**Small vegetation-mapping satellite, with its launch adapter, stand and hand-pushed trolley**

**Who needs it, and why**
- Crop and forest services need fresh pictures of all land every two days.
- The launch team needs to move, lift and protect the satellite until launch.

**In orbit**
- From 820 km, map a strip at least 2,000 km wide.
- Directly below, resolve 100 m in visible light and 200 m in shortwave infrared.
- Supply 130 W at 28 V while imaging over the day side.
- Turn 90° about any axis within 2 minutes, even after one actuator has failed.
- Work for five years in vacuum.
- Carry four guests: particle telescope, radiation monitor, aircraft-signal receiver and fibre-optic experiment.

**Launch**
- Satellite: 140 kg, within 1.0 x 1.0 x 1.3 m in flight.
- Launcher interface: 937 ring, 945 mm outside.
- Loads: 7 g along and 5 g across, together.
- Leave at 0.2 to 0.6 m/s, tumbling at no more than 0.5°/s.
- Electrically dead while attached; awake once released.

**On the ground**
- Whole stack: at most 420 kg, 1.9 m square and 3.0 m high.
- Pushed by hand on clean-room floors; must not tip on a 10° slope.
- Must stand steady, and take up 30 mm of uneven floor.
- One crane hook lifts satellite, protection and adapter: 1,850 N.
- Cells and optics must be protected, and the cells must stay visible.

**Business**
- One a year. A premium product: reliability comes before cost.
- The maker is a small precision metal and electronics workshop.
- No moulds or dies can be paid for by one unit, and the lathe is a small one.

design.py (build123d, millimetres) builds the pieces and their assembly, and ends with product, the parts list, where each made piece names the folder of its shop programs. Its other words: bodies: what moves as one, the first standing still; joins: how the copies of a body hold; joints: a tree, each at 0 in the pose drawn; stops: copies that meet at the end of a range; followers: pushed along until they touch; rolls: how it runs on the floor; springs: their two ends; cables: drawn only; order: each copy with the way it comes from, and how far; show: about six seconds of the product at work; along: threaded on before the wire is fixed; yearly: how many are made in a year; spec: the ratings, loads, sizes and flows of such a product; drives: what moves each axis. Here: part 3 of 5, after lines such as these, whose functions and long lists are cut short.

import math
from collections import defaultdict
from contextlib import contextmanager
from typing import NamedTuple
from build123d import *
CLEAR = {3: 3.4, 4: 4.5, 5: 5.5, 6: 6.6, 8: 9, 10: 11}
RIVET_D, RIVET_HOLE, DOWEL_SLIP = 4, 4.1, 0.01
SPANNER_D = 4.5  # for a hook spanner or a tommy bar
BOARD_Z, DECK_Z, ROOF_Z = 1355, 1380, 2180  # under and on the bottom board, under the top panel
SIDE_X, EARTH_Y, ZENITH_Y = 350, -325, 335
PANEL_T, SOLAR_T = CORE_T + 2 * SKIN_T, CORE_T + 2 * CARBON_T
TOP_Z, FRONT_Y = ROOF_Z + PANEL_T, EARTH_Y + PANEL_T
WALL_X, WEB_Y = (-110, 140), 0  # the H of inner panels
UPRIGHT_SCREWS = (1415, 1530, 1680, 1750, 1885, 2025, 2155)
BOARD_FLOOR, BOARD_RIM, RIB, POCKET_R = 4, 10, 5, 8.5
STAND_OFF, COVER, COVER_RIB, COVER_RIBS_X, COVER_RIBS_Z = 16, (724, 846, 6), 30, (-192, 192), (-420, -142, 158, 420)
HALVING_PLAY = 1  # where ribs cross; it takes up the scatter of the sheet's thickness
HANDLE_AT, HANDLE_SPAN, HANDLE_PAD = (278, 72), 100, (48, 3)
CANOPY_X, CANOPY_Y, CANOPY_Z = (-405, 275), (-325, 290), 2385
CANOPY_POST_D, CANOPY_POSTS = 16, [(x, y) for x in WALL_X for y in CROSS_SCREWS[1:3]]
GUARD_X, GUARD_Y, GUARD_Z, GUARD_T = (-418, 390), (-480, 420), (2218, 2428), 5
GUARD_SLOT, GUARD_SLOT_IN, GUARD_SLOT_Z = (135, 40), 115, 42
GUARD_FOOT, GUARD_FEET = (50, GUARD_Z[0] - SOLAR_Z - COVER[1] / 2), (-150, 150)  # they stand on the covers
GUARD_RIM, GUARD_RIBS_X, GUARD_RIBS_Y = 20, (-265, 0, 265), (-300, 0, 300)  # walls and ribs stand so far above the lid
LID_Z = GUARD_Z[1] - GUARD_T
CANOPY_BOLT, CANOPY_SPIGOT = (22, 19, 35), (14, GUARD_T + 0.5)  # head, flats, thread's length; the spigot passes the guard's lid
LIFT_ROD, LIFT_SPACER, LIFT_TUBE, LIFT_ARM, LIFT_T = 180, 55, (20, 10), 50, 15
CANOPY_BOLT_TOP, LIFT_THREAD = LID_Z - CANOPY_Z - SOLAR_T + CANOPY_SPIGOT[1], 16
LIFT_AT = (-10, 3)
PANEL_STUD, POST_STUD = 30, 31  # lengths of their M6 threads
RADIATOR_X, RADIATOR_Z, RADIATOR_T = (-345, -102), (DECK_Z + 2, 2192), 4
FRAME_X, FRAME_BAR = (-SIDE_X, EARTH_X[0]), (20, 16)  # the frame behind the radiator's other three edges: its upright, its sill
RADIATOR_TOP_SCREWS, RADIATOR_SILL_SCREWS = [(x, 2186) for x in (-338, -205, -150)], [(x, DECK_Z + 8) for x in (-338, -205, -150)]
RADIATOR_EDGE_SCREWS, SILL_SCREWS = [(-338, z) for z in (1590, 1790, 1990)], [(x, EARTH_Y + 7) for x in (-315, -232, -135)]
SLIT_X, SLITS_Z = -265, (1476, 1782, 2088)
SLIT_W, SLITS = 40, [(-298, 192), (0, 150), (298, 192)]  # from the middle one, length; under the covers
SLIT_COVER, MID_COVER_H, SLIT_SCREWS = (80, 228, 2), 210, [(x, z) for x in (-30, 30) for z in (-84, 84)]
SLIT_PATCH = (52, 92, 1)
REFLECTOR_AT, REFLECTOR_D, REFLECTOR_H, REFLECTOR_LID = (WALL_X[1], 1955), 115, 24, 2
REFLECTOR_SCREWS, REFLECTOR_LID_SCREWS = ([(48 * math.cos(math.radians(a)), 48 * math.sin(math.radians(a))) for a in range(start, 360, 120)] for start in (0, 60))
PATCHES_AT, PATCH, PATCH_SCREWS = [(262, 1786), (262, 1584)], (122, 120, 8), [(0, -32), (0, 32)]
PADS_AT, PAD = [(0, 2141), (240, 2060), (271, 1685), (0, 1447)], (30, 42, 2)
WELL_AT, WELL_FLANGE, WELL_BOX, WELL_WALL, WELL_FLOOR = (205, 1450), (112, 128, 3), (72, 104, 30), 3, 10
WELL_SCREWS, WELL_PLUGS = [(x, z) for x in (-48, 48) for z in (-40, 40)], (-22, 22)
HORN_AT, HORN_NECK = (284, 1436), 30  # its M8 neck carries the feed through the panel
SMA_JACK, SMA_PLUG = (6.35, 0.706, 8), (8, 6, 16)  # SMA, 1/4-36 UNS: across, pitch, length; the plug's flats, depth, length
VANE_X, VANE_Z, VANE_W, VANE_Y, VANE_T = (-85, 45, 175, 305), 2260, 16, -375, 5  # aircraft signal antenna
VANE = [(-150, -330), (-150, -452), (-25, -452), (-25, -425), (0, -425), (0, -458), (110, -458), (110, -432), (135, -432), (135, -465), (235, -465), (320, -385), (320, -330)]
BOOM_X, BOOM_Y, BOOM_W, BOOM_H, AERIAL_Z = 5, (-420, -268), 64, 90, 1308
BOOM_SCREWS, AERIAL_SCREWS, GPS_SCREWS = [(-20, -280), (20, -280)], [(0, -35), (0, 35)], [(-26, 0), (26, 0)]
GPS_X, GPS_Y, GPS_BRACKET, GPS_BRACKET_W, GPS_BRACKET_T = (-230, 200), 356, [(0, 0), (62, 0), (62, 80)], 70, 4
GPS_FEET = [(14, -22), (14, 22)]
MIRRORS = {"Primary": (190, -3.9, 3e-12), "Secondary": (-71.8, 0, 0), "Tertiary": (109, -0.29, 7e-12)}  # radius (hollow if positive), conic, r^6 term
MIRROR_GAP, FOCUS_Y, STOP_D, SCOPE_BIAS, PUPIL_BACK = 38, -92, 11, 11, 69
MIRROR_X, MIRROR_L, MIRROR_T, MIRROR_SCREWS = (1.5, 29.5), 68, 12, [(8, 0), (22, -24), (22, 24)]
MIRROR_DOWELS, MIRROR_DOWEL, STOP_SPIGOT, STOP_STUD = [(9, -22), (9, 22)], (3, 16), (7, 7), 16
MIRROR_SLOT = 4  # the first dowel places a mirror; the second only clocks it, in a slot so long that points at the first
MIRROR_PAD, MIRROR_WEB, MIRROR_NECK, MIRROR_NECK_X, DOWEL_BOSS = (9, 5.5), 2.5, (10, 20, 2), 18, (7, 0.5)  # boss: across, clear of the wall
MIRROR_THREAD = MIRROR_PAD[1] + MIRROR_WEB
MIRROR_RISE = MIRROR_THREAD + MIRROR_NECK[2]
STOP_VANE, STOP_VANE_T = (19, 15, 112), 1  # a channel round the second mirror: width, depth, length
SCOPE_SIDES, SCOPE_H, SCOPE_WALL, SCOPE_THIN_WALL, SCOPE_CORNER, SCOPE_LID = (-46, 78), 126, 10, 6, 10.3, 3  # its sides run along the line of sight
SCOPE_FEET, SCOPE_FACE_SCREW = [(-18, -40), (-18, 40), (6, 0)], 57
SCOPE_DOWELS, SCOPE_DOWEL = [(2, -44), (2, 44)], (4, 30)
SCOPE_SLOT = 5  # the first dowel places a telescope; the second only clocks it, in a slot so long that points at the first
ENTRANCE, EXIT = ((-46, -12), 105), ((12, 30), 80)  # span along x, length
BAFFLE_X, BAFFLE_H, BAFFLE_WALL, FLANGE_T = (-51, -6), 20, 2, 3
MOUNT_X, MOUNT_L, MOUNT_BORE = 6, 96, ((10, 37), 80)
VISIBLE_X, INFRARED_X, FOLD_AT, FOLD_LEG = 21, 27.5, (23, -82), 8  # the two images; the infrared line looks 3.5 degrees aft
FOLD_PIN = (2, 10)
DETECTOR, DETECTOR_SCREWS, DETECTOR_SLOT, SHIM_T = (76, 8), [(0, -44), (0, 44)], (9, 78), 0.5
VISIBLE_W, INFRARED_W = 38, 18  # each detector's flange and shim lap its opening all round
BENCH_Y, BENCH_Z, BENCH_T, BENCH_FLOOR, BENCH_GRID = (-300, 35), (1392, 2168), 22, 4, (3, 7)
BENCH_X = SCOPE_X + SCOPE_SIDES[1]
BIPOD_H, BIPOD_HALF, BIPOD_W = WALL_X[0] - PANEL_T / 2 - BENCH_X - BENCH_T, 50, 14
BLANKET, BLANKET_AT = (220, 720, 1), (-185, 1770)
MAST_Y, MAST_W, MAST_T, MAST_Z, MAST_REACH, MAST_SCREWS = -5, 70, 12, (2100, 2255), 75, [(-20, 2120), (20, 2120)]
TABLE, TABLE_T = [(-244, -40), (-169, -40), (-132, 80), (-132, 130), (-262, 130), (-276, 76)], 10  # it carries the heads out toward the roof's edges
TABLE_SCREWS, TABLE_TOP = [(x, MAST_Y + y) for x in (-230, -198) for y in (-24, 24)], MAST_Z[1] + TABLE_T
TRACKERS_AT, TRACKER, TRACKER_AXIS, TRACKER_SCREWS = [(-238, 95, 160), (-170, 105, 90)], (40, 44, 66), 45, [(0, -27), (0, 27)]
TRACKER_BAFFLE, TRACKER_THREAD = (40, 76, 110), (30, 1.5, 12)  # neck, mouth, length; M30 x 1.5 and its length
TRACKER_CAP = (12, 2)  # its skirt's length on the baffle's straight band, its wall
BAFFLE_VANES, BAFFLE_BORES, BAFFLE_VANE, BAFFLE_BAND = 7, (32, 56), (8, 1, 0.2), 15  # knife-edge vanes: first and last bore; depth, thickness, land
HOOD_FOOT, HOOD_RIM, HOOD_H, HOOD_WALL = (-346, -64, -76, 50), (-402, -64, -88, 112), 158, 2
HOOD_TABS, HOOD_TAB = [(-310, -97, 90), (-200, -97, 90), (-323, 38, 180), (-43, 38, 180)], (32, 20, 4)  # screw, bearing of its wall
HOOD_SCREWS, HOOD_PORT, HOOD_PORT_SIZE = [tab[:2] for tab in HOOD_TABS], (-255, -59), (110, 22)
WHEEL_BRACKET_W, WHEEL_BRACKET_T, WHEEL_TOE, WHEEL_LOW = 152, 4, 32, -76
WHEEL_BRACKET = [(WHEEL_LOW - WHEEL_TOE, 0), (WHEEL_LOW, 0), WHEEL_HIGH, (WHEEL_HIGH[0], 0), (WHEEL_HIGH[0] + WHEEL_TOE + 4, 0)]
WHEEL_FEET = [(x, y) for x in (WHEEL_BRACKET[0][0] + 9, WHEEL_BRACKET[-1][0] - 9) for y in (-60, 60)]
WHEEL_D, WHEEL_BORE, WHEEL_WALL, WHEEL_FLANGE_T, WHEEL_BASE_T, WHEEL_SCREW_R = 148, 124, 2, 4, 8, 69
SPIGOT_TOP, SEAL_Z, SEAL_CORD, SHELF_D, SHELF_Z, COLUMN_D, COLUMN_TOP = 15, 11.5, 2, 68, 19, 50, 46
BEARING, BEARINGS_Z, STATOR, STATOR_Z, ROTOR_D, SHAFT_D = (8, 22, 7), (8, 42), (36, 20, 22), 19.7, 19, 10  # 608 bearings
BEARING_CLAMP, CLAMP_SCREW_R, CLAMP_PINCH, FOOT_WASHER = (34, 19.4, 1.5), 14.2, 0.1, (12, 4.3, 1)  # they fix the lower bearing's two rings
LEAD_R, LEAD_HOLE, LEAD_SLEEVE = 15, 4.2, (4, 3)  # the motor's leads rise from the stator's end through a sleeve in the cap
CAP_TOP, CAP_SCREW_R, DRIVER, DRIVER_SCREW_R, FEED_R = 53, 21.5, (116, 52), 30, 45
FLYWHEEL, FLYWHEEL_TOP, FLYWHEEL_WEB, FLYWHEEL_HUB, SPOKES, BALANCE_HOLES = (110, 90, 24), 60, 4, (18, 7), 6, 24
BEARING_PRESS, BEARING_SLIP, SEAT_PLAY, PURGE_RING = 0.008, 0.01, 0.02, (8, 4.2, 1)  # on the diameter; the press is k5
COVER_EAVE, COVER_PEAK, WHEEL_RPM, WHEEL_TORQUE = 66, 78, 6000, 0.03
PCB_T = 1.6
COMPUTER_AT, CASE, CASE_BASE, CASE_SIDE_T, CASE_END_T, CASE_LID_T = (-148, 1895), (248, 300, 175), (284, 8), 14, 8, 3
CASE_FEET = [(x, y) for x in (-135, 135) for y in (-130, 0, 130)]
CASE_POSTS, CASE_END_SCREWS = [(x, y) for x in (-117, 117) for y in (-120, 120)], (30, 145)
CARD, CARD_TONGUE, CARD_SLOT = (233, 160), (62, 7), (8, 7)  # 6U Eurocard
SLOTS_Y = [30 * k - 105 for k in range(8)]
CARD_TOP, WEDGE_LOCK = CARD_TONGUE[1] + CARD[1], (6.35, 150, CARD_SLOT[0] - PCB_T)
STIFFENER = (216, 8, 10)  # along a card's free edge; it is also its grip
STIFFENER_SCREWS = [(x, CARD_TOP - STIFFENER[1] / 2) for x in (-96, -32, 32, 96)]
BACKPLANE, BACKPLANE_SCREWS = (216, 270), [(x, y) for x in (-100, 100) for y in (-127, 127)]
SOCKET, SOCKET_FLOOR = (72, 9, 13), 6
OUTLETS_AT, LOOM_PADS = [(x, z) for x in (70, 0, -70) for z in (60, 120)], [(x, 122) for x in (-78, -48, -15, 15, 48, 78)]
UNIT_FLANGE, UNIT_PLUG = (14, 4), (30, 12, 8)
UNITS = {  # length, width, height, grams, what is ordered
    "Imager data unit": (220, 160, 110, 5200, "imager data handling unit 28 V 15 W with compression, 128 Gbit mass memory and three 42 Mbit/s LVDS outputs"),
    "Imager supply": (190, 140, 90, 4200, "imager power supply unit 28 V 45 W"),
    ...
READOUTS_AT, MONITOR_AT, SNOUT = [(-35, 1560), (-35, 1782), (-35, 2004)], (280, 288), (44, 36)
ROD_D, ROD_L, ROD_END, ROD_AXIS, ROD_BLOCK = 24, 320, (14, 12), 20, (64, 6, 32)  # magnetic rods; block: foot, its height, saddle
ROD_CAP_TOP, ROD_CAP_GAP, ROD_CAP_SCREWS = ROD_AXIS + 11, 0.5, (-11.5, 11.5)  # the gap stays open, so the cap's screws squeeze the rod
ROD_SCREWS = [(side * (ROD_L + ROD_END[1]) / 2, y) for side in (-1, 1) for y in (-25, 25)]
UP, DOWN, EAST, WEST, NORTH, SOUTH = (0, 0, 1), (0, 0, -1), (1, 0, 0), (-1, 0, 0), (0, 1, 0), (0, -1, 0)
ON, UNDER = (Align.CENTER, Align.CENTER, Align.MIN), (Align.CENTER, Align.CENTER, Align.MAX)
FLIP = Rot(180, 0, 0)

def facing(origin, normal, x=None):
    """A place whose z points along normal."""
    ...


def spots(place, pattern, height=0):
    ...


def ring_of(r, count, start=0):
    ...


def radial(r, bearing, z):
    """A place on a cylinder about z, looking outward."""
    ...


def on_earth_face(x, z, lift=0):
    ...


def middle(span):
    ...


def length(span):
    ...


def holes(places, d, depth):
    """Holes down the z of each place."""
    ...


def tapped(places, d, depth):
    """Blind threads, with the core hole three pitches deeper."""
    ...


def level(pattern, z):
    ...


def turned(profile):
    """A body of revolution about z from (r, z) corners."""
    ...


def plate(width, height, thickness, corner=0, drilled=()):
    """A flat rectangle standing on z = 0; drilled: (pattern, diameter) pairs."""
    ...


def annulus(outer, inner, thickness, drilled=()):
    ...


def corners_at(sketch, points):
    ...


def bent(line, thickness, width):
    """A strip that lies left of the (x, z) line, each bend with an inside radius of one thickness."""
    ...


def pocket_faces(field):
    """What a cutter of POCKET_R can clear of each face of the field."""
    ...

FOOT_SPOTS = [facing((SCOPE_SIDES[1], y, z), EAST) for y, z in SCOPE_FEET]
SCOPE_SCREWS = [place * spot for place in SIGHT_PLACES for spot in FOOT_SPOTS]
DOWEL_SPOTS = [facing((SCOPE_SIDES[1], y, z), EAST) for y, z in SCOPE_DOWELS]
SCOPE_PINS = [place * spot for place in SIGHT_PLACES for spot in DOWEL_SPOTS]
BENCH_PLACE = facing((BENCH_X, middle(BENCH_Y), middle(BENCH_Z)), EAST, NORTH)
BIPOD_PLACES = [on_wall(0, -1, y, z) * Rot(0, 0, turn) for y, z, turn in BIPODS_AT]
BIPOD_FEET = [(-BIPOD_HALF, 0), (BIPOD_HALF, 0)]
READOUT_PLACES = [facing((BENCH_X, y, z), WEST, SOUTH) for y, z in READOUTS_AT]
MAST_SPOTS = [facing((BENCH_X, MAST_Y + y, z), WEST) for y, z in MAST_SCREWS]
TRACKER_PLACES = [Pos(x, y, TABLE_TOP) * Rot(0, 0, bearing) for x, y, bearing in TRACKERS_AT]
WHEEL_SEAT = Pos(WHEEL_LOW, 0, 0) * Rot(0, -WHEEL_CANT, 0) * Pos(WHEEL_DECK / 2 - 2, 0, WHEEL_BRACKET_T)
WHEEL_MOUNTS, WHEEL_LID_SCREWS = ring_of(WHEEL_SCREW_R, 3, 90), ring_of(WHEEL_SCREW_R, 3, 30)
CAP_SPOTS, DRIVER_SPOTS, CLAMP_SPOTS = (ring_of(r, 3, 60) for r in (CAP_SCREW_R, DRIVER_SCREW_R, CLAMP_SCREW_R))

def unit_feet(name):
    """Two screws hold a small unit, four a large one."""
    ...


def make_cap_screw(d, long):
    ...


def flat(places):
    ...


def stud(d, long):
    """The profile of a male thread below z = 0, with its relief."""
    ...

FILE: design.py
def rib(long, crossings, edge, high=COVER_RIB, thick=COVER[2]):
    """A rib of a cover or of the guard, halved from that edge where the others cross it."""
    with BuildPart() as part:
        with BuildSketch():
            Rectangle(long, high)
            with Locations(*((x, edge * high / 2) for x in crossings)):
                Rectangle(thick + HALVING_PLAY, high + HALVING_PLAY, mode=Mode.SUBTRACT)
        extrude(amount=thick / 2, both=True)
    return part.part


def make_level_rib():
    return rib(COVER[0], COVER_RIBS_X, 1)


def make_upright_rib():
    return rib(COVER[1], COVER_RIBS_Z, -1)


def make_handle_pad():
    return annulus(HANDLE_PAD[0], CLEAR[6], HANDLE_PAD[1])


def make_cover_handle():
    half = HANDLE_SPAN / 2
    with BuildPart() as handle:
        with BuildLine():
            FilletPolyline((0, -half, 0), (0, -half, 36), (0, half, 36), (0, half, 0), radius=16)
        with BuildSketch():
            with Locations((0, -half)):
                Ellipse(8, 6)
        sweep()
        holes([Pos(0, y) * FLIP for y in (-half, half)], 6, 12)
    return handle.part


def make_canopy_post():
    r, high = CANOPY_POST_D / 2, CANOPY_Z - TOP_Z
    with BuildPart() as post:
        add(turned(stud(6, POST_STUD) + [(r, 0), (r, high), (0, high)]))
        tapped([Pos(0, 0, high)], 8, 18)
        holes([radial(r, 90, high - 35)], SPANNER_D, 2 * r)
    return post.part

def make_canopy_bolt():
    """It holds the raised panel in flight; on the ground it carries the guard, and a lifting rod screws into it."""
    (head, flats, long), (spigot, rise), high = CANOPY_BOLT, CANOPY_SPIGOT, LID_Z - CANOPY_Z - SOLAR_T
    with BuildPart() as bolt:
        add(turned(stud(8, long) + [(head / 2, 0), (head / 2, high), (spigot / 2, high), (spigot / 2, high + rise), (0, high + rise)]))
        tapped([Pos(0, 0, CANOPY_BOLT_TOP)], 8, LIFT_THREAD)
        with GridLocations(flats + 4, 0, 2, 1):
            Box(4, head, high, align=ON, mode=Mode.SUBTRACT)
    return bolt.part


def guard_wall(long, feet=()):
    with BuildPart() as wall:
        with BuildSketch():
            Rectangle(long, length(GUARD_Z) + GUARD_RIM, align=(Align.CENTER, Align.MIN))
            with Locations(*((side * (long / 2 - GUARD_SLOT_IN), GUARD_SLOT_Z) for side in (-1, 1))):
                SlotOverall(*GUARD_SLOT, mode=Mode.SUBTRACT)
            for x in feet:
                with Locations((x, 0)):
                    Rectangle(*GUARD_FOOT, align=(Align.CENTER, Align.MAX))
        extrude(amount=GUARD_T)
    return wall.part


def make_guard_end():
    return guard_wall(length(GUARD_X))


def make_guard_side():
    return guard_wall(length(GUARD_Y) - 2 * GUARD_T, GUARD_FEET)


def make_guard_lid():
    rods = [(x - middle(GUARD_X), y - middle(GUARD_Y)) for x, y in CANOPY_POSTS]
    return plate(length(GUARD_X) - 2 * GUARD_T, length(GUARD_Y) - 2 * GUARD_T, GUARD_T, drilled=[(rods, CANOPY_SPIGOT[0] + 1)])


def make_guard_cross_rib():
    return rib(length(GUARD_X) - 2 * GUARD_T, GUARD_RIBS_X, 1, GUARD_RIM, GUARD_T)


def make_guard_long_rib():
    return rib(length(GUARD_Y) - 2 * GUARD_T, GUARD_RIBS_Y, -1, GUARD_RIM, GUARD_T)


def make_lifting_spacer():
    return annulus(*LIFT_TUBE, LIFT_SPACER)


def make_lifting_plate():
    """A cross, with a rod at the end of each arm and the eye where they meet."""
    rods = [(x - LIFT_AT[0], y - LIFT_AT[1]) for x, y in CANOPY_POSTS]
    with BuildPart() as lifter:
        with BuildSketch() as plan:
            for rod in rods:
                SlotCenterPoint((rod[0] / 2, rod[1] / 2), rod, LIFT_ARM)
            fillet(plan.vertices().sort_by_distance((0, 0, 0))[:4], LIFT_ARM)
        extrude(amount=LIFT_T)
        holes(level(rods, LIFT_T), CLEAR[8], LIFT_T)
        holes([Pos(0, 0, LIFT_T)], 16, LIFT_T)
    return lifter.part


# ================================================================ Earth face and underside
RADIATOR_PLACE = on_earth_face(middle(RADIATOR_X), middle(RADIATOR_Z))
SLIT_PLACES = [on_earth_face(SLIT_X, z, RADIATOR_T) for z in SLITS_Z]


def make_radiator():
    x0, z0 = middle(RADIATOR_X), middle(RADIATOR_Z)
    covers = [(SLIT_X - x0, z - z0) for z in SLITS_Z]
    with BuildPart() as radiator:
        add(plate(length(RADIATOR_X), length(RADIATOR_Z), RADIATOR_T, 2, [([(x - x0, z - z0) for x, z in [(WALL_X[0], z) for z in UPRIGHT_SCREWS] + RADIATOR_TOP_SCREWS], CLEAR[6]),
                                                                         ([(x - x0, z - z0) for x, z in RADIATOR_SILL_SCREWS + RADIATOR_EDGE_SCREWS], CLEAR[4]),
                                                                         ([(x + u, z + v) for x, z in covers for u, v in SLIT_SCREWS], 4)]))
        with BuildSketch():
            for z, long in SLITS:
                with Locations((SLIT_X - x0, SLITS_Z[1] + z - z0)):
                    RectangleRounded(SLIT_W, long, 5)
        extrude(amount=RADIATOR_T, mode=Mode.SUBTRACT)
    return radiator.part


def make_radiator_frame():
    """It closes the imager's bay behind the radiator; y is the height above the floor."""
    (left, right), (upright, sill) = FRAME_X, FRAME_BAR
    corners = [(left + upright, DECK_Z + sill), (left + upright, ROOF_Z)]
    with BuildPart() as frame:
        with BuildSketch() as front:
            Polygon((left, DECK_Z), (right, DECK_Z), (right, DECK_Z + sill), *corners, (right, ROOF_Z), (right, TOP_Z), (left, TOP_Z), align=None)
            fillet(corners_at(front, corners), POCKET_R)
        extrude(amount=PANEL_T)
        holes(level(RADIATOR_TOP_SCREWS, PANEL_T), CLEAR[6], PANEL_T)
        tapped(level(RADIATOR_SILL_SCREWS + RADIATOR_EDGE_SCREWS, PANEL_T), 4, 10)
        holes([facing((x, DECK_Z, FRONT_Y - y), SOUTH) for x, y in SILL_SCREWS], 6, sill)
        with Locations(*((SLIT_X + x, SLITS_Z[0] + z, PANEL_T) for x, z in SLIT_SCREWS if z < 0)):  # spot-drilled for the tips of the lowest cover's screws
            add(turned([(0, 0), (CLEAR[4] / 2, 0), (CLEAR[4] / 2, -2), (0, -3.35)]), mode=Mode.SUBTRACT)
    return frame.part


def make_outer_slit_cover():
    return plate(*SLIT_COVER, 3, [(SLIT_SCREWS, CLEAR[4])])


def make_middle_slit_cover():
    return plate(SLIT_COVER[0] - 6, MID_COVER_H, SLIT_COVER[2], 6, [(SLIT_SCREWS, CLEAR[4])])


def make_slit_patch():
    return plate(*SLIT_PATCH, 14)


def make_retroreflector():
    with BuildPart() as reflector:
        Cylinder(REFLECTOR_D / 2, REFLECTOR_H, align=ON)
        holes(level([(0, 0), *ring_of(29, 6, 30)], REFLECTOR_H), 26, 16)
        holes(level(REFLECTOR_SCREWS, REFLECTOR_H), CLEAR[4], REFLECTOR_H)
        holes(level(REFLECTOR_LID_SCREWS, REFLECTOR_H), 4, 10)
    return reflector.part


def make_reflector_lid():
    with BuildPart() as lid:
        Cylinder(REFLECTOR_D / 2, REFLECTOR_LID, align=ON)
        holes(level(REFLECTOR_SCREWS, REFLECTOR_LID), 9, REFLECTOR_LID)  # it comes off over the reflector's own screws
        holes(level(REFLECTOR_LID_SCREWS, REFLECTOR_LID), CLEAR[4], REFLECTOR_LID)
    return lid.part


def make_patch_antenna():
    w, h, t = PATCH
    with BuildPart() as patch:
        with BuildSketch():
            RectangleRounded(w, h, 2)
            with GridLocations(w, 0, 2, 1):
                Rectangle(22, 22, rotation=45, mode=Mode.SUBTRACT)
        extrude(amount=t)
        Cylinder(5, PANEL_T + 4, align=UNDER)
        holes(level(PATCH_SCREWS, t), CLEAR[4], t)
    return patch.part


def make_thermal_pad():
    return plate(*PAD, 1)


def make_connector_well():
    w, h, deep = WELL_BOX
    with BuildPart() as well:
        add(plate(*WELL_FLANGE, 3, [(WELL_SCREWS, CLEAR[4])]))
        with BuildSketch():
            RectangleRounded(w, h, 8)
        extrude(amount=-deep)
        with BuildSketch(Plane.XY.offset(WELL_FLANGE[2])):
            RectangleRounded(w - 2 * WELL_WALL, h - 2 * WELL_WALL, 6.5)
        extrude(amount=-(WELL_FLANGE[2] + deep - WELL_FLOOR), mode=Mode.SUBTRACT)
        holes([Pos(0, y, WELL_FLOOR - deep) for y in WELL_PLUGS], 12, WELL_FLOOR)
    return well.part


def make_arming_plug():
    return turned([(0, -12), (6, -12), (6, 0), (14, 0), (14, 4), (11, 4), (11, 10), (13, 10), (13, 21), (0, 21)])


def make_horn_antenna():
    """A coaxial line runs down its neck to an SMA jack."""
    jack, end = SMA_JACK[0] / 2, -HORN_NECK - SMA_JACK[2]
    return turned([(0, end), (jack, end), (jack, -HORN_NECK), (3.5, -HORN_NECK), (4, 0.5 - HORN_NECK), (4, 0), (17, 0), (17, 4), (11, 8), (5, 56), (0, 58)])


def make_sma_plug():
    """From its mouth on z = 0 to its cable's ferrule."""
    flats, deep, long = SMA_PLUG
    with BuildPart() as plug:
        with BuildSketch():
            RegularPolygon(flats / 2, 6, major_radius=False)
        extrude(amount=deep + 2)
        Cylinder(2.2, long, align=ON)
        holes([FLIP], SMA_JACK[0], deep)
    return plug.part


SMA_PLACE = on_earth_face(*HORN_AT, SMA_PLUG[1] - HORN_NECK - SMA_JACK[2]) * FLIP
VANE_ROOT = ROOF_Z + PANEL_T / 2


def make_vane_bracket():
    """x is the distance out from the Earth face, y the height above its screw."""
    top, tip = VANE_Z - VANE_ROOT, EARTH_Y - VANE_Y + 14
    with BuildPart() as bracket:
        with BuildSketch() as side:
            Polygon((0, -9), (10, -9), (10, 11), (tip, top - 14), (tip, top), (0, top), align=None)
            fillet(corners_at(side, [(10, 11)]), 4.5)
            with Locations((19, top - 20)):
                Circle(11, mode=Mode.SUBTRACT)
        extrude(amount=VANE_W / 2, both=True)
        holes([facing((10, 0, 0), EAST)], CLEAR[6], 10)
        tapped([facing((EARTH_Y - VANE_Y, top, 0), NORTH)], 4, 9)
    return bracket.part


def make_vane_antenna():
    with BuildPart() as vane:
        with BuildSketch():
            Polygon(*VANE, align=None)
            with Locations(*((x, VANE_Y) for x in VANE_X)):
                Circle(CLEAR[4] / 2, mode=Mode.SUBTRACT)
        extrude(amount=VANE_T)
    return vane.part


def make_aerial_boom():
    """x runs back from the face that carries the aerial, y up to the bottom board."""
    long = length(BOOM_Y)
    with BuildPart() as boom:
        with BuildSketch() as side:
            Polygon((0, -BOOM_H), (18, -BOOM_H), (long - 32, -48), (long - 32, -8), (long, -8), (long, 0), (0, 0), align=None)
            fillet(corners_at(side, [(long - 32, -8)]), 6.5)
        extrude(amount=BOOM_W / 2, both=True)
        with BuildSketch() as window:
            Polygon((18, 6 - BOOM_H), (long - 38, -44), (long - 38, -6), (18, -6), align=None)
            fillet(window.vertices(), 8.5)
        pocket = extrude(amount=BOOM_W / 2 - 3, mode=Mode.PRIVATE)
        add([Pos(0, 0, 3) * pocket, Pos(0, 0, -BOOM_W / 2) * pocket], mode=Mode.SUBTRACT)
        holes([facing((y - BOOM_Y[0], -8, x), SOUTH) for x, y in BOOM_SCREWS], CLEAR[4], 8)
        tapped([facing((0, AERIAL_Z - BOARD_Z + y, x), WEST) for x, y in AERIAL_SCREWS], 4, 9)
    return boom.part


def make_helix_aerial():
    with BuildPart() as aerial:
        add(turned([(0, 0), (43, 0), (43, 5), (28, 5), (28, 68), (25, 72), (0, 73)]))
        holes(level(AERIAL_SCREWS, 5), CLEAR[4], 5)
    return aerial.part


def make_navigation_bracket():
    with BuildPart() as bracket:
        add(bent(GPS_BRACKET, GPS_BRACKET_T, GPS_BRACKET_W))
        holes(level(GPS_FEET, GPS_BRACKET_T), CLEAR[4], GPS_BRACKET_T)
        holes([facing((GPS_BRACKET[1][0], y, BOARD_Z - AERIAL_Z), EAST) for y, _ in GPS_SCREWS], 4, GPS_BRACKET_T)
        holes([facing((GPS_BRACKET[1][0], 0, BOARD_Z - AERIAL_Z), EAST)], 12, GPS_BRACKET_T)
    return bracket.part


def make_navigation_aerial():
    with BuildPart() as aerial:
        add(turned([(0, -10), (4, -10), (4, 0), (36, 0), (36, 12), (34, 15), (0, 15)]))
        holes(level(GPS_SCREWS, 15), CLEAR[4], 15)
    return aerial.part


# ================================================================ imager
SCOPE_FRONT, SCOPE_BACK = -MIRROR_GAP - MIRROR_T - SCOPE_WALL, MIRROR_T + MIRROR_RISE + SCOPE_WALL
MIRROR_PLACES = {"Primary": facing((0, SCOPE_BACK - SCOPE_WALL, 0), SOUTH, WEST), "Secondary": facing((0, -MIRROR_GAP - MIRROR_T, 0), NORTH, EAST),
                 "Tertiary": facing((0, SCOPE_BACK - SCOPE_WALL, 0), SOUTH, EAST)}
MIRROR_SPOTS, MIRROR_PINS = ([spot for name in ("Primary", "Tertiary") for spot in spots(MIRROR_PLACES[name], pattern)] for pattern in (MIRROR_SCREWS, MIRROR_DOWELS))
SCOPE_FACE = facing((0, SCOPE_FRONT, 0), SOUTH, EAST)
BAFFLE_SCREWS, MOUNT_SCREWS = ([(middle(span), side * SCOPE_FACE_SCREW) for side in (-1, 1)] for span in (BAFFLE_X, MOUNT_BORE[0]))
FOLD_SUM = sum(FOLD_AT) + FOLD_LEG  # x + y on the prism's mirror
MOUNT_H, MOUNT_SIDE = SCOPE_FRONT - FOCUS_Y - SHIM_T, FOLD_SUM - FOCUS_Y - SHIM_T
FOLD_PINS = [(FOLD_AT[0] + along + FOLD_PIN[0] / 2 * math.sqrt(2), FOLD_AT[1] + FOLD_LEG - along - FOCUS_Y - SHIM_T) for along in (1.5, 6)]  # the prism's mirror lies on two at each end, beyond the field
FOLD_SPOTS = [facing((x, side * MOUNT_L / 2, MOUNT_H - z), (0, side, 0)) for side in (-1, 1) for x, z in FOLD_PINS]
DETECTOR_SEATS = {"Visible": Pos(VISIBLE_X, 0, MOUNT_H), "Infrared": facing((MOUNT_SIDE, 0, SCOPE_FRONT - FOLD_SUM + INFRARED_X), EAST, DOWN)}


def scope_outline(thin, thick):
    """The housing's corners, set in by thin on its free side and by thick on the others."""
    bias = math.radians(SCOPE_BIAS)
    left, right, front, back = SCOPE_SIDES[0] + thin, SCOPE_SIDES[1] - thick, SCOPE_FRONT + thick, SCOPE_BACK - thick
    return [((side + y * math.sin(bias)) / math.cos(bias), y) for side, y in ((left, front), (right, front), (right, back), (left, back))]


SCOPE_LID_SCREWS = scope_outline(SCOPE_WALL / 2, SCOPE_WALL / 2)


def make_telescope_housing():
    with BuildPart() as housing:
        with BuildSketch():
            Polygon(*scope_outline(0, 0), align=None)
        extrude(amount=SCOPE_H / 2, both=True)
        with BuildSketch() as cavity:
            Polygon(*scope_outline(SCOPE_THIN_WALL, SCOPE_WALL), align=None)
            fillet(cavity.vertices(), SCOPE_CORNER)
        extrude(amount=SCOPE_H / 2, both=True, mode=Mode.SUBTRACT)
        with BuildSketch(SCOPE_FACE):
            for span, long in (ENTRANCE, EXIT):
                with Locations((middle(span), 0)):
                    RectangleRounded(length(span), long, 4.5)
        extrude(amount=-SCOPE_WALL - 3, mode=Mode.SUBTRACT)
        holes(MIRROR_SPOTS, CLEAR[4], SCOPE_WALL)
        holes(MIRROR_PINS, MIRROR_DOWEL[0], SCOPE_WALL)
        holes([MIRROR_PLACES["Secondary"]], STOP_SPIGOT[0], SCOPE_WALL)
        holes([Rot(0, 0, -SCOPE_BIAS) * DOWEL_SPOTS[0]], SCOPE_DOWEL[0] + DOWEL_SLIP, SCOPE_WALL)
        with BuildSketch(Rot(0, 0, -SCOPE_BIAS) * facing(DOWEL_SPOTS[1].position, EAST, UP)):
            SlotOverall(SCOPE_SLOT, SCOPE_DOWEL[0] + DOWEL_SLIP)
        extrude(amount=-SCOPE_WALL, mode=Mode.SUBTRACT)
        holes([Rot(0, 0, -SCOPE_BIAS) * spot for spot in FOOT_SPOTS], 6, SCOPE_WALL)
        tapped(spots(SCOPE_FACE, BAFFLE_SCREWS + MOUNT_SCREWS), 3, 6)
        tapped(level(SCOPE_LID_SCREWS, SCOPE_H / 2) + [spot * FLIP for spot in level(SCOPE_LID_SCREWS, -SCOPE_H / 2)], 3, 7)
    return housing.part


def make_telescope_lid():
    with BuildPart() as lid:
        with BuildSketch() as plan:
            Polygon(*scope_outline(0, 0), align=None)
            fillet(plan.vertices(), 1)
        extrude(amount=SCOPE_LID)
        holes(level(SCOPE_LID_SCREWS, SCOPE_LID), CLEAR[3], SCOPE_LID)
    return lid.part


def mirror_height(name, r):
    """From the mirror's back to its face, r from the axis."""
    radius, conic, sixth = MIRRORS[name]
    return MIRROR_T + r ** 2 / radius / (1 + math.sqrt(1 - (1 + conic) * (r / radius) ** 2)) + sixth * r ** 6


MIRROR_REACH = math.ceil(math.hypot(MIRROR_X[1], MIRROR_L / 2))


def mirror_strip(name):
    """A strip from one side of a hollow asphere about z, in one piece with its foot; the pads are diamond-cut with the face."""
    face = [(-MIRROR_REACH * k / 15, MIRROR_RISE + mirror_height(name, MIRROR_REACH * k / 15)) for k in range(16)]
    with BuildPart() as strip:
        with BuildSketch(Plane.XZ):
            with BuildLine():
                Polyline(face[0], (0, MIRROR_RISE), (-MIRROR_REACH, MIRROR_RISE), face[-1])
                Spline(*face)
            make_face()
        revolve(axis=Axis.Z)
        with Locations((middle(MIRROR_X), 0)):
            Box(length(MIRROR_X), MIRROR_L, MIRROR_RISE + 3 * MIRROR_T, align=ON, mode=Mode.INTERSECT)
        with Locations((MIRROR_NECK_X, 0, MIRROR_THREAD)):
            Box(*MIRROR_NECK, align=ON)
        with Locations((middle(MIRROR_X), 0, MIRROR_PAD[1])):
            Box(length(MIRROR_X), MIRROR_L - 8, MIRROR_WEB, align=ON)
        with Locations(*MIRROR_SCREWS):
            Cylinder(MIRROR_PAD[0] / 2, MIRROR_PAD[1], align=ON)
        with Locations(*level(MIRROR_DOWELS, MIRROR_PAD[1])):
            Cylinder(DOWEL_BOSS[0] / 2, MIRROR_PAD[1] - DOWEL_BOSS[1], align=UNDER)
        holes(level(MIRROR_SCREWS, MIRROR_THREAD), 4, MIRROR_THREAD)
        holes(level(MIRROR_DOWELS[:1], MIRROR_THREAD), MIRROR_DOWEL[0] + DOWEL_SLIP, MIRROR_THREAD)
        with BuildSketch():
            with Locations(MIRROR_DOWELS[1]):
                SlotOverall(MIRROR_SLOT, MIRROR_DOWEL[0] + DOWEL_SLIP, rotation=90)
        extrude(amount=MIRROR_THREAD, mode=Mode.SUBTRACT)
    return strip.part


def make_primary_mirror():
    return mirror_strip("Primary")


def make_secondary_mirror():
    r = STOP_D / 2
    with BuildPart() as button:
        with BuildSketch(Plane.XZ):
            with BuildLine():
                Polyline((0, MIRROR_T), (0, 0), (r, 0), (r, mirror_height("Secondary", r)))
                TangentArc((0, MIRROR_T), (r, mirror_height("Secondary", r)), tangent=(1, 0))
            make_face()
        revolve(axis=Axis.Z)
        Cylinder(STOP_SPIGOT[0] / 2 - 0.005, STOP_SPIGOT[1], align=UNDER)
        Cylinder(3, STOP_STUD, align=UNDER)  # M6
    return button.part


def make_tertiary_mirror():
    return mirror_strip("Tertiary")


STOP_VANE_LINE = [(side * STOP_VANE[0] / 2, z) for side, z in ((-1, STOP_VANE[1]), (-1, 0), (1, 0), (1, STOP_VANE[1]))]


def make_stop_vane():
    """Its legs keep the light of the entrance from the stop's wall and from the exit."""
    with BuildPart() as vane:
        add(bent(STOP_VANE_LINE, STOP_VANE_T, STOP_VANE[2]))
        holes([Pos(0, 0, STOP_VANE_T)], STOP_D + 0.5, STOP_VANE_T)
    return vane.part


def make_telescope_baffle():
    with BuildPart() as baffle:
        with Locations((middle(BAFFLE_X), 0)):
            Box(length(BAFFLE_X), SCOPE_H, BAFFLE_H, align=ON)
        for span, long, deep in (((BAFFLE_X[0] + BAFFLE_WALL, BAFFLE_X[1] - BAFFLE_WALL), SCOPE_H - 2 * BAFFLE_WALL, BAFFLE_H - FLANGE_T), (*ENTRANCE, BAFFLE_H)):
            with BuildSketch(Plane.XY.offset(BAFFLE_H)):
                with Locations((middle(span), 0)):
                    RectangleRounded(length(span), long, 4.5)
            extrude(amount=-deep, mode=Mode.SUBTRACT)
        holes(level(BAFFLE_SCREWS, FLANGE_T), CLEAR[3], FLANGE_T)
    return baffle.part


def make_focal_mount():
    """The visible line lies on its end; a prism folds the infrared one to its side."""
    span, long = MOUNT_BORE
    with BuildPart() as mount:
        with Locations(((MOUNT_X + MOUNT_SIDE) / 2, 0)):
            Box(MOUNT_SIDE - MOUNT_X, SCOPE_H, FLANGE_T, align=ON)
            Box(MOUNT_SIDE - MOUNT_X, MOUNT_L, MOUNT_H, align=ON)
        with BuildSketch():
            with Locations((middle(span), 0)):
                RectangleRounded(length(span), long, 4.5)
        extrude(amount=MOUNT_H, mode=Mode.SUBTRACT)
        with BuildSketch(DETECTOR_SEATS["Infrared"]):
            RectangleRounded(*DETECTOR_SLOT, 4.2)
        extrude(amount=span[1] - MOUNT_SIDE - 4, mode=Mode.SUBTRACT)
        holes(level(MOUNT_SCREWS, FLANGE_T), CLEAR[3], FLANGE_T)
        holes(FOLD_SPOTS, FOLD_PIN[0], (MOUNT_L - long) / 2)
        tapped([spot for seat in DETECTOR_SEATS.values() for spot in spots(seat, DETECTOR_SCREWS)], 3, 6)
    return mount.part


def make_fold_mirror():
    with BuildPart() as prism:
        with BuildSketch():
            Polygon((0, 0), (FOLD_LEG, 0), (0, FOLD_LEG), align=None)
        extrude(amount=MOUNT_BORE[1] - 0.2)
    return prism.part


def focus_shim(width):
    """Its thickness is chosen on the test bench; only its slot passes light."""
    with BuildPart() as shim:
        add(plate(width, MOUNT_L, SHIM_T, 2, [(DETECTOR_SCREWS, CLEAR[3])]))
        with BuildSketch():
            RectangleRounded(*DETECTOR_SLOT, 4.2)
        extrude(amount=SHIM_T, mode=Mode.SUBTRACT)
    return shim.part


def make_focus_shim():
    return focus_shim(INFRARED_W)


def make_wide_focus_shim():
    return focus_shim(VISIBLE_W)


def detector(width, body_width):
    """Its pixels lie along y on z = 0."""
    with BuildPart() as package:
        add(plate(width, MOUNT_L, FLANGE_T, 2, [(DETECTOR_SCREWS, CLEAR[3])]))
        Box(body_width, *DETECTOR, align=ON)
    return package.part


def make_infrared_detector():
    return detector(INFRARED_W, 16)


def make_visible_detector():
    return detector(VISIBLE_W, 28)


def on_bench(places):
    return [tuple((BENCH_PLACE.inverse() * place).position)[:2] for place in places]


def make_optical_bench():
    w, h = length(BENCH_Y), length(BENCH_Z)
    cell = [(size - 2 * RIB) / count for size, count in zip((w, h), BENCH_GRID)]
    clear, small, large = on_bench(SCOPE_SCREWS + BIPOD_PLACES), on_bench(s for place in READOUT_PLACES for s in spots(place, unit_feet("Readout unit"))), on_bench(MAST_SPOTS)
    with BuildSketch() as field:
        with GridLocations(*cell, *BENCH_GRID):
            Rectangle(cell[0] - RIB, cell[1] - RIB)
        with Locations(*clear, *small, *large, *on_bench(SCOPE_PINS)):
            Circle(10, mode=Mode.SUBTRACT)
    with BuildPart() as bench:
        Box(w, h, BENCH_T, align=ON)
        extrude([Pos(0, 0, BENCH_T) * face for face in pocket_faces(field.sketch)], amount=BENCH_T - BENCH_FLOOR, dir=DOWN, mode=Mode.SUBTRACT)
        holes(level(clear, BENCH_T), CLEAR[6], BENCH_T)
        holes(level(on_bench(SCOPE_PINS), BENCH_T), SCOPE_DOWEL[0], BENCH_T)
        tapped([spot * FLIP for spot in level(small, 0)], 4, 10)
        tapped([spot * FLIP for spot in level(large, 0)], 6, 12)
    return bench.part


def make_bench_bipod():
    """Two flexure struts in one; y is the height above the inner panel."""
    toe, pad = BIPOD_HALF + 8, 4
    half = [(toe, 0), (toe, pad), (BIPOD_HALF - 9, pad), (9, BIPOD_H - 4), (9, BIPOD_H)]
    under = [(8, BIPOD_H - 10), (BIPOD_HALF - 13, 0)]
    with BuildPart() as bipod:
        with BuildSketch() as side:
            Polygon(*half, *((-x, y) for x, y in half[::-1]), *((-x, y) for x, y in under[::-1]), *under, align=None)
            fillet(corners_at(side, [(s * x, y) for x, y in (half[2], half[3], under[0]) for s in (-1, 1)]), 4.5)
        extrude(amount=BIPOD_W / 2, both=True)
        holes([facing((0, BIPOD_H, 0), NORTH)], 6, 12)
        holes([facing((x, pad, 0), NORTH) for x, _ in BIPOD_FEET], CLEAR[4], pad)
    return bipod.part


def make_imager_blanket():
    return plate(*BLANKET, 10)


def make_tracker_mast():
    """x is the distance out from the bench, y the height above the mast's foot."""
    high = length(MAST_Z)
    with BuildPart() as mast:
        with BuildSketch() as side:
            Polygon((0, 0), (MAST_T, 0), (MAST_T, high - MAST_T), (MAST_REACH, high - MAST_T), (MAST_REACH, high), (0, high), align=None)
            fillet(corners_at(side, [(MAST_T, high - MAST_T)]), 8.5)
        extrude(amount=MAST_W / 2, both=True)
        holes([facing((MAST_T, z - MAST_Z[0], y), EAST) for y, z in MAST_SCREWS], CLEAR[6], MAST_T)
        holes([facing((BENCH_X - x, high, y - MAST_Y), NORTH) for x, y in TABLE_SCREWS], 5, MAST_T)
    return mast.part


def make_tracker_table():
    with BuildPart() as table:
        with BuildSketch() as plan:
            Polygon(*TABLE, align=None)
            fillet(plan.vertices(), 5)
        extrude(amount=TABLE_T)
        holes(level(TABLE_SCREWS, TABLE_T), CLEAR[5], TABLE_T)
        holes(level(flat(s for place in TRACKER_PLACES for s in spots(place, TRACKER_SCREWS)), TABLE_T), 4, TABLE_T)
    return table.part


def make_tracker_head():
    """It looks along +x."""
    with BuildPart() as head:
        add(plate(24, 64, 4, 3, [(TRACKER_SCREWS, CLEAR[4])]))
        Box(*TRACKER, align=ON)
        with Locations(facing((TRACKER[0] / 2, 0, TRACKER_AXIS), EAST)):
            Cylinder(TRACKER_THREAD[0] / 2, 8, align=ON)
    return head.part


BAFFLE_PITCH = (TRACKER_BAFFLE[2] - TRACKER_THREAD[2]) / BAFFLE_VANES
BAFFLE_CHAMBERS = [(TRACKER_THREAD[2] + k * BAFFLE_PITCH, TRACKER_THREAD[2] + (k + 1) * BAFFLE_PITCH - BAFFLE_VANE[1], (BAFFLE_BORES[0] + length(BAFFLE_BORES) * k / (BAFFLE_VANES - 1)) / 2)
                   for k in range(BAFFLE_VANES)]  # from, to, and the radius of the vane's edge that ends it


def make_tracker_baffle():
    """The lens sees only the vanes' backs and wall that lies in their shadow; the edges are bevelled toward the mouth."""
    neck, mouth, long = TRACKER_BAFFLE[0] / 2, TRACKER_BAFFLE[1] / 2, TRACKER_BAFFLE[2]
    (deep, thick, land), bore, collar = BAFFLE_VANE, TRACKER_THREAD[0] / 2, TRACKER_THREAD[2]
    inside = [corner for start, end, r in BAFFLE_CHAMBERS for corner in ((r + deep, start), (r + deep, end), (r, end), (r, end + land), (r + thick - land, end + thick))]
    shoulder = (BAFFLE_BORES[0] / 2 + deep + 1.5, collar - 3)
    return turned([(bore, collar), (bore, 0), (neck, 0), (neck, shoulder[1]), shoulder, (mouth, long - BAFFLE_BAND), (mouth, long), *inside[::-1]])


def make_tracker_cap():
    """It is pushed on the baffle's mouth, and comes off before flight."""
    (skirt, wall), r, long = TRACKER_CAP, TRACKER_BAFFLE[1] / 2, TRACKER_BAFFLE[2]
    return turned([(0, long), (r, long), (r, long - skirt), (r + wall, long - skirt), (r + wall, long + wall), (0, long + wall)])


def make_tracker_hood():
    """A flared shield, open toward the zenith."""
    def outline(box, inset, past):
        x0, x1, y0, y1 = box
        return [(x0 + inset, y0 + inset), (x1 - inset, y0 + inset), (x1 - inset, y1 + past), (x0 + inset, y1 + past)]

    with BuildPart() as hood:
        for inset, past, mode in ((0, 0, Mode.ADD), (HOOD_WALL, 5, Mode.SUBTRACT)):
            for z, box in ((0, HOOD_FOOT), (HOOD_H, HOOD_RIM)):
                with BuildSketch(Plane.XY.offset(z)):
                    Polygon(*outline(box, inset, past), align=None)
            loft(ruled=True, mode=mode)
        with Locations(*(Pos(x, y) * Rot(0, 0, bearing) * Pos(6, 0) for x, y, bearing in HOOD_TABS)):
            Box(*HOOD_TAB, align=ON)
        holes(level(HOOD_SCREWS, HOOD_TAB[2]), CLEAR[4], HOOD_TAB[2])
    return hood.part


# ================================================================ bought units
def unit(name):
    """A case with a flange on each long side and its connector on the lid."""
    long, wide, high = UNITS[name][:3]
    with BuildPart() as case:
        add(plate(wide + 2 * UNIT_FLANGE[0], long, UNIT_FLANGE[1], 3, [(unit_feet(name), CLEAR[4])]))
        add(plate(wide, long, high - 3, 4))
        with Locations((0, 0, high - 3)):
            add(plate(wide - 3, long - 3, 3, 3))
        with Locations((0, long / 2 - 16, high)):
            Box(*UNIT_PLUG, align=ON)
    return case.part


def make_imager_data_unit():
    return unit("Imager data unit")


def make_imager_supply():
    return unit("Imager supply")


def make_readout_unit():
    return unit("Readout unit")


def make_particle_telescope():
    long, _, high = UNITS["Particle telescope"][:3]
    with BuildPart() as telescope:
        add(unit("Particle telescope"))
        with Locations(facing((0, -long / 2, high / 2), SOUTH)):
            Cylinder(SNOUT[0] / 2, SNOUT[1], align=ON)
        holes([facing((0, -long / 2 - SNOUT[1], high / 2), SOUTH)], SNOUT[0] - 8, SNOUT[1] - 6)
    return telescope.part


def make_x_band_transmitter():
    return unit("X band transmitter")


def make_x_band_coupler():
    return unit("X band coupler")


def make_s_band_transceiver():
    return unit("S band transceiver")


def make_battery():
    return unit("Battery")


def make_navigation_receiver():
    return unit("Navigation receiver")


def make_aircraft_receiver():
    return unit("Aircraft receiver")


def make_fibre_experiment():
    return unit("Fibre experiment")


def make_tracker_processor():
    return unit("Tracker processor")


def make_magnetometer():
    return unit("Magnetometer")


def make_radiation_monitor():
    return unit("Radiation monitor")


def make_magnetic_rod():
    half, (end, long) = ROD_L / 2, ROD_END
    side = [(ROD_D / 2, half), (end / 2, half), (end / 2, half + long + 2), (0, half + long + 2)]
    return turned([(r, -z) for r, z in side[::-1]] + side)


def make_rod_block():
    """y is the height above the panel."""
    (foot, thick, saddle), top = ROD_BLOCK, ROD_AXIS - ROD_CAP_GAP / 2
    with BuildPart() as block:
        with BuildSketch() as side:
            Rectangle(foot, thick, align=(Align.CENTER, Align.MIN))
            Rectangle(saddle, top, align=(Align.CENTER, Align.MIN))
            with Locations((0, ROD_AXIS)):
                Circle(ROD_END[0] / 2, mode=Mode.SUBTRACT)
            fillet(corners_at(side, [(-saddle / 2, thick), (saddle / 2, thick)]), 4.5)
        extrude(amount=ROD_END[1] / 2, both=True)
        holes([facing((y, thick, 0), NORTH) for _, y in ROD_SCREWS[:2]], CLEAR[4], thick)
        tapped([facing((x, top, 0), NORTH) for x in ROD_CAP_SCREWS], 4, 11)
    return block.part

def make_rod_cap():
    """y is the height above the panel."""
    high = ROD_CAP_TOP - ROD_AXIS - ROD_CAP_GAP / 2
    with BuildPart() as cap:
        with BuildSketch():
            with Locations((0, ROD_CAP_TOP)):
                Rectangle(ROD_BLOCK[2], high, align=(Align.CENTER, Align.MAX))
            with Locations((0, ROD_AXIS)):
                Circle(ROD_END[0] / 2, mode=Mode.SUBTRACT)
        extrude(amount=ROD_END[1] / 2, both=True)
        holes([facing((x, ROD_CAP_TOP, 0), NORTH) for x in ROD_CAP_SCREWS], CLEAR[4], high)
    return cap.part


# ================================================================ reaction wheel
SEAL_ROOT = WHEEL_BORE / 2 - 0.8 * SEAL_CORD
SHAFT_Z = (BEARINGS_Z[0] + 0.2, FLYWHEEL_TOP + FLYWHEEL_HUB[1] + 6)
CLAMP_Z, WELL_Z = BEARINGS_Z[0] + BEARING[2], 2.5


def make_wheel_bracket():
    with BuildPart() as bracket:
        add(bent(WHEEL_BRACKET, WHEEL_BRACKET_T, WHEEL_BRACKET_W + 6))
        holes(level(WHEEL_FEET, WHEEL_BRACKET_T), CLEAR[4], WHEEL_BRACKET_T)
        holes(spots(WHEEL_SEAT, WHEEL_MOUNTS), 4, WHEEL_BRACKET_T)
        holes(spots(WHEEL_SEAT, [(FEED_R, 0)]), 24, WHEEL_BRACKET_T)
    return bracket.part


def make_wheel_base():
    spigot, seat, stator = WHEEL_BORE / 2 - 0.05, (BEARING[1] + SEAT_PLAY) / 2, STATOR[0] / 2
    groove, room, ledge = (SEAL_Z - 1.4, SEAL_Z + 1.4), BEARING_CLAMP[0] / 2 + 0.25, CLAMP_Z - CLAMP_PINCH
    with BuildPart() as base:
        add(turned([(0, 0), (WHEEL_D / 2, 0), (WHEEL_D / 2, WHEEL_BASE_T), (spigot, WHEEL_BASE_T), (spigot, groove[0]), (SEAL_ROOT, groove[0]), (SEAL_ROOT, groove[1]),
                    (spigot, groove[1]), (spigot, SPIGOT_TOP - 0.7), (spigot - 0.7, SPIGOT_TOP), (SHELF_D / 2, SPIGOT_TOP), (SHELF_D / 2, SHELF_Z), (COLUMN_D / 2, SHELF_Z),
                    (COLUMN_D / 2, COLUMN_TOP), (stator + 0.5, COLUMN_TOP), (stator, COLUMN_TOP - 0.5), (stator, STATOR_Z), (room, STATOR_Z), (room, ledge),
                    (seat + 0.5, ledge), (seat, ledge - 0.5), (seat, BEARINGS_Z[0]), (9, BEARINGS_Z[0]), (9, WELL_Z), (0, WELL_Z)]))
        holes(level(WHEEL_MOUNTS, WHEEL_BASE_T), CLEAR[4], WHEEL_BASE_T)
        holes(level(WHEEL_LID_SCREWS, WHEEL_BASE_T), 4, WHEEL_BASE_T)
        holes([Pos(FEED_R, 0, SPIGOT_TOP)], 12, SPIGOT_TOP)
        tapped(level(CAP_SPOTS, COLUMN_TOP), 3, 7)
        tapped(level(DRIVER_SPOTS, SHELF_Z), 3, 8)
        tapped(level(CLAMP_SPOTS, ledge), 3, 8)
    return base.part


def make_bearing_clamp():
    """It passes over the motor's rotor, and presses the outer ring on its shoulder."""
    return annulus(*BEARING_CLAMP, [(CLAMP_SPOTS, CLEAR[3])])


def make_large_washer():
    return annulus(*FOOT_WASHER)


def make_bearing_cap():
    spigot, seat, foot = STATOR[0] / 2 - 0.02, (BEARING[1] + SEAT_PLAY) / 2, BEARINGS_Z[1]
    lip_z, boss = BEARINGS_Z[1] + BEARING[2] + 1, 12.5
    with BuildPart() as cap:
        add(turned([(seat + 0.5, foot), (spigot - 0.5, foot), (spigot, foot + 0.5), (spigot, COLUMN_TOP), (COLUMN_D / 2, COLUMN_TOP), (COLUMN_D / 2, COLUMN_TOP + 3),
                    (boss, COLUMN_TOP + 3), (boss, CAP_TOP), (8, CAP_TOP), (8, lip_z), (seat, lip_z), (seat, foot + 0.5)]))
        holes(level(CAP_SPOTS, COLUMN_TOP + 3), CLEAR[3], 3)
        holes([Pos(LEAD_R, 0, COLUMN_TOP + 3)], LEAD_HOLE, COLUMN_TOP + 3 - foot)
    return cap.part


def make_wheel_shaft():
    tight, r, body = (BEARING[0] + BEARING_PRESS) / 2, (BEARING[0] - BEARING_SLIP) / 2, SHAFT_D / 2 - 0.02
    low, high, thread = BEARINGS_Z[0] + BEARING[2], BEARINGS_Z[1], FLYWHEEL_TOP + FLYWHEEL_HUB[1] - 1
    with BuildPart() as shaft:
        add(turned([(0, SHAFT_Z[0]), (tight - 0.4, SHAFT_Z[0]), (tight, SHAFT_Z[0] + 0.4), (tight, low), (body, low), (body, high), (r, high), (r, thread - 2), (2.3, thread - 2), (2.3, thread),
                    (3, thread), (3, SHAFT_Z[1] - 0.7), (2.3, SHAFT_Z[1]), (0, SHAFT_Z[1])]))
        tapped([Pos(0, 0, SHAFT_Z[0]) * FLIP], 4, 9)
    return shaft.part


def make_bearing_inner_ring():
    return annulus(12.5, BEARING[0], BEARING[2])


def make_bearing_outer_ring():
    return annulus(BEARING[1], 12.6, BEARING[2])


def make_wave_spring():
    return annulus(21.6, 17, 1)


def make_lead_sleeve():
    return annulus(*LEAD_SLEEVE, COLUMN_TOP + 3 - BEARINGS_Z[1])


def make_wheel_stator():
    return annulus(STATOR[0] - 0.05, *STATOR[1:])


def make_wheel_rotor():
    return annulus(ROTOR_D, SHAFT_D, STATOR[2])


def make_shaft_spacer():
    return annulus(12, BEARING[0] + 0.1, FLYWHEEL_TOP - FLYWHEEL_WEB - BEARINGS_Z[1] - BEARING[2])


def make_flywheel():
    outer, inner, hub, bore = FLYWHEEL[0] / 2, FLYWHEEL[1] / 2, FLYWHEEL_HUB[0] / 2, BEARING[0] / 2 + 0.01
    with BuildPart() as wheel:
        add(turned([(bore, -FLYWHEEL_WEB), (inner, -FLYWHEEL_WEB), (inner, -FLYWHEEL[2]), (outer, -FLYWHEEL[2]), (outer, 0), (hub, 0), (hub, FLYWHEEL_HUB[1]), (bore, FLYWHEEL_HUB[1])]))
        holes(level(ring_of(30, SPOKES, 30), 0), 24, FLYWHEEL_WEB)
        tapped(level(ring_of((outer + inner) / 2, BALANCE_HOLES), 0), 3, 5)
        holes([radial(hub, 0, FLYWHEEL_HUB[1] / 2)], 3, hub - bore + 1)
    return wheel.part


def make_wheel_seal():
    """A 120 x 2 O-ring; its groove squeezes it by a fifth."""
    with BuildPart() as ring:
        Torus((SEAL_ROOT + WHEEL_BORE / 2) / 2, SEAL_CORD / 2)
    return ring.part


def make_wheel_cover():
    bore, outer, flange = WHEEL_BORE / 2, WHEEL_BORE / 2 + WHEEL_WALL, WHEEL_BASE_T + WHEEL_FLANGE_T
    with BuildPart() as cover:
        add(turned([(bore + 0.7, WHEEL_BASE_T), (WHEEL_D / 2, WHEEL_BASE_T), (WHEEL_D / 2, flange), (outer, flange), (outer, COVER_EAVE), (14, COVER_PEAK + 2), (2, COVER_PEAK + 2),
                    (2, COVER_PEAK - 2), (12, COVER_PEAK - 2), (bore, COVER_EAVE - 2), (bore, WHEEL_BASE_T + 1.5)]))
        holes(level(WHEEL_MOUNTS + WHEEL_LID_SCREWS, flange), CLEAR[4], WHEEL_FLANGE_T)
    return cover.part


def make_sealing_ring():
    return annulus(*PURGE_RING)


def make_wheel_driver():
    return annulus(*DRIVER, PCB_T, [(DRIVER_SPOTS, 3.2)])


def make_feedthrough():
    return turned([(0, -22), (7, -22), (7, -4), (10, -4), (10, 0), (6, 0), (6, SPIGOT_TOP), (0, SPIGOT_TOP)])


# ================================================================ computer and power unit
CASE_INSIDE = (CASE[0] - 2 * CASE_SIDE_T, CASE[1] - 2 * CASE_END_T)
SOCKET_Z = CASE_BASE[1] + PCB_T


def make_computer_base():
    with BuildPart() as base:
        add(plate(CASE_BASE[0], CASE[1], CASE_BASE[1], 6, [(CASE_FEET + CASE_POSTS, CLEAR[4]), (BACKPLANE_SCREWS, 3)]))
        holes([spot * FLIP for spot in level(CASE_POSTS, 0)], 8, 4.5)
        with BuildSketch(Plane.XY.offset(CASE_BASE[1])):
            RectangleRounded(BACKPLANE[0] - 28, BACKPLANE[1] + 4, 10)
        extrude(amount=-4, mode=Mode.SUBTRACT)
    return base.part


def make_computer_side():
    """x runs along the case, y up from its base; the card slots lie in the face at z = 0."""
    with BuildPart() as side:
        Box(CASE[1], CASE[2], CASE_SIDE_T, align=(Align.CENTER, Align.MIN, Align.MAX))
        with Locations(*((y, 0) for y in SLOTS_Y)):
            Box(CARD_SLOT[0], CASE[2], CARD_SLOT[1], align=(Align.CENTER, Align.MIN, Align.MAX), mode=Mode.SUBTRACT)
        holes([Pos(end * (CASE[1] - CASE_END_T) / 2, z) for end in (-1, 1) for z in CASE_END_SCREWS], CLEAR[4], CASE_SIDE_T)
        tapped([facing((y, z, -CASE_SIDE_T / 2), way) for _, y in CASE_POSTS[:2] for z, way in ((0, SOUTH), (CASE[2], NORTH))], 4, 10)
    return side.part


def computer_end(outlets):
    with BuildPart() as end:
        Box(CASE_INSIDE[0], CASE[2], CASE_END_T, align=(Align.CENTER, Align.MIN, Align.CENTER))
        tapped([facing((side * CASE_INSIDE[0] / 2, z, 0), (side, 0, 0)) for side in (-1, 1) for z in CASE_END_SCREWS], 4, 12)
        if outlets:
            holes(level(outlets, CASE_END_T / 2), 20, CASE_END_T)
    return end.part


def make_computer_end():
    return computer_end([])


def make_computer_front():
    return computer_end(OUTLETS_AT)


def make_computer_lid():
    return plate(*CASE[:2], CASE_LID_T, 2, [(CASE_POSTS, CLEAR[4])])


def make_harness_socket():
    return turned([(0, -12), (10, -12), (10, 0), (16, 0), (16, 4), (14, 4), (14, 24), (11, 30), (0, 30)])


def make_backplane():
    return plate(*BACKPLANE, PCB_T, drilled=[(BACKPLANE_SCREWS, 3.2)])


def make_card_socket():
    with BuildPart() as socket:
        Box(*SOCKET, align=ON)
        with Locations((0, 0, SOCKET_FLOOR)):
            Box(CARD_TONGUE[0] + 0.4, PCB_T + 0.2, SOCKET[2], align=ON, mode=Mode.SUBTRACT)
    return socket.part


def card():
    """y is the height above the tip of its tongue."""
    w, t = CARD[0] / 2, CARD_TONGUE[0] / 2
    shoulder, top = CARD_TONGUE[1] + 0.4, CARD_TOP
    with BuildPart() as board:
        with BuildSketch():
            Polygon((-t, 0), (t, 0), (t, shoulder), (w, shoulder), (w, top), (-w, top), (-w, shoulder), (-t, shoulder), align=None)
        extrude(amount=PCB_T)
        holes(level(STIFFENER_SCREWS, PCB_T), 3.2, PCB_T)
    return board.part


def make_processor_card():
    return card()


def make_power_card():
    return card()


def make_card_stiffener():
    with BuildPart() as bar:
        Box(*STIFFENER)
        holes([Pos(x, 0, STIFFENER[2] / 2) for x, _ in STIFFENER_SCREWS], 3, STIFFENER[2])
    return bar.part


def make_wedge_lock():
    """As it stands spread; its screw, at +y, draws five wedges together."""
    _, long, high = WEDGE_LOCK
    with BuildPart() as wedges:
        Box(*WEDGE_LOCK, align=ON)
        with Locations(facing((0, long / 2, high / 2), NORTH)):
            add(make_cap_screw(3, 3))
    return wedges.part


# ================================================================ how it goes together
PLACES, BODIES, JOINS = defaultdict(list), {"trolley": []}, []
ORDER, JOINTS, STOPS, FOLLOWERS, SPRINGS, DRIVES, ROLLERS = [], [], [], [], [], [], []
open_steps, open_body = [ORDER], ["trolley"]


def direction(place, local=UP):
    return [round(v, 6) for v in (place * Pos(*local)).position - place.position]


def point(place, *local):
    return [round(v, 3) for v in (place * Pos(*local)).position]


def copy_of(piece, place, body=None):
    PLACES[piece].append(place)
    name = f"{piece}-{len(PLACES[piece])}"
    BODIES.setdefault(body or open_body[-1], []).append(name)
    return name


def fit(names, way=None, travel=100, **more):
    """One step of the order; the first of a group needs no way in."""
    open_steps[-1].append({"put": list(names), **({"from": list(way), "travel": travel} if way and open_steps[-1] else {}), **more})


def put(piece, place, way=None, travel=100, body=None):
    """One copy, which comes down its own z unless a way is given."""
    name = copy_of(piece, place, body)
    fit([name], way or direction(place), travel)
    return name


def put_all(piece, places, way=None, travel=60):
    """Copies that don't touch each other: those that come the same way go in one step."""
    steps, names = defaultdict(list), []
    for place in places:
        names.append(copy_of(piece, place))
        steps[tuple(way or direction(place))].append(names[-1])
    for common, batch in steps.items():
        fit(batch, common, travel)
    return names


def screws(d, long, places, kind="Cap screw"):
    return put_all(f"{kind} M{d}x{long}", places, travel=long + 6)
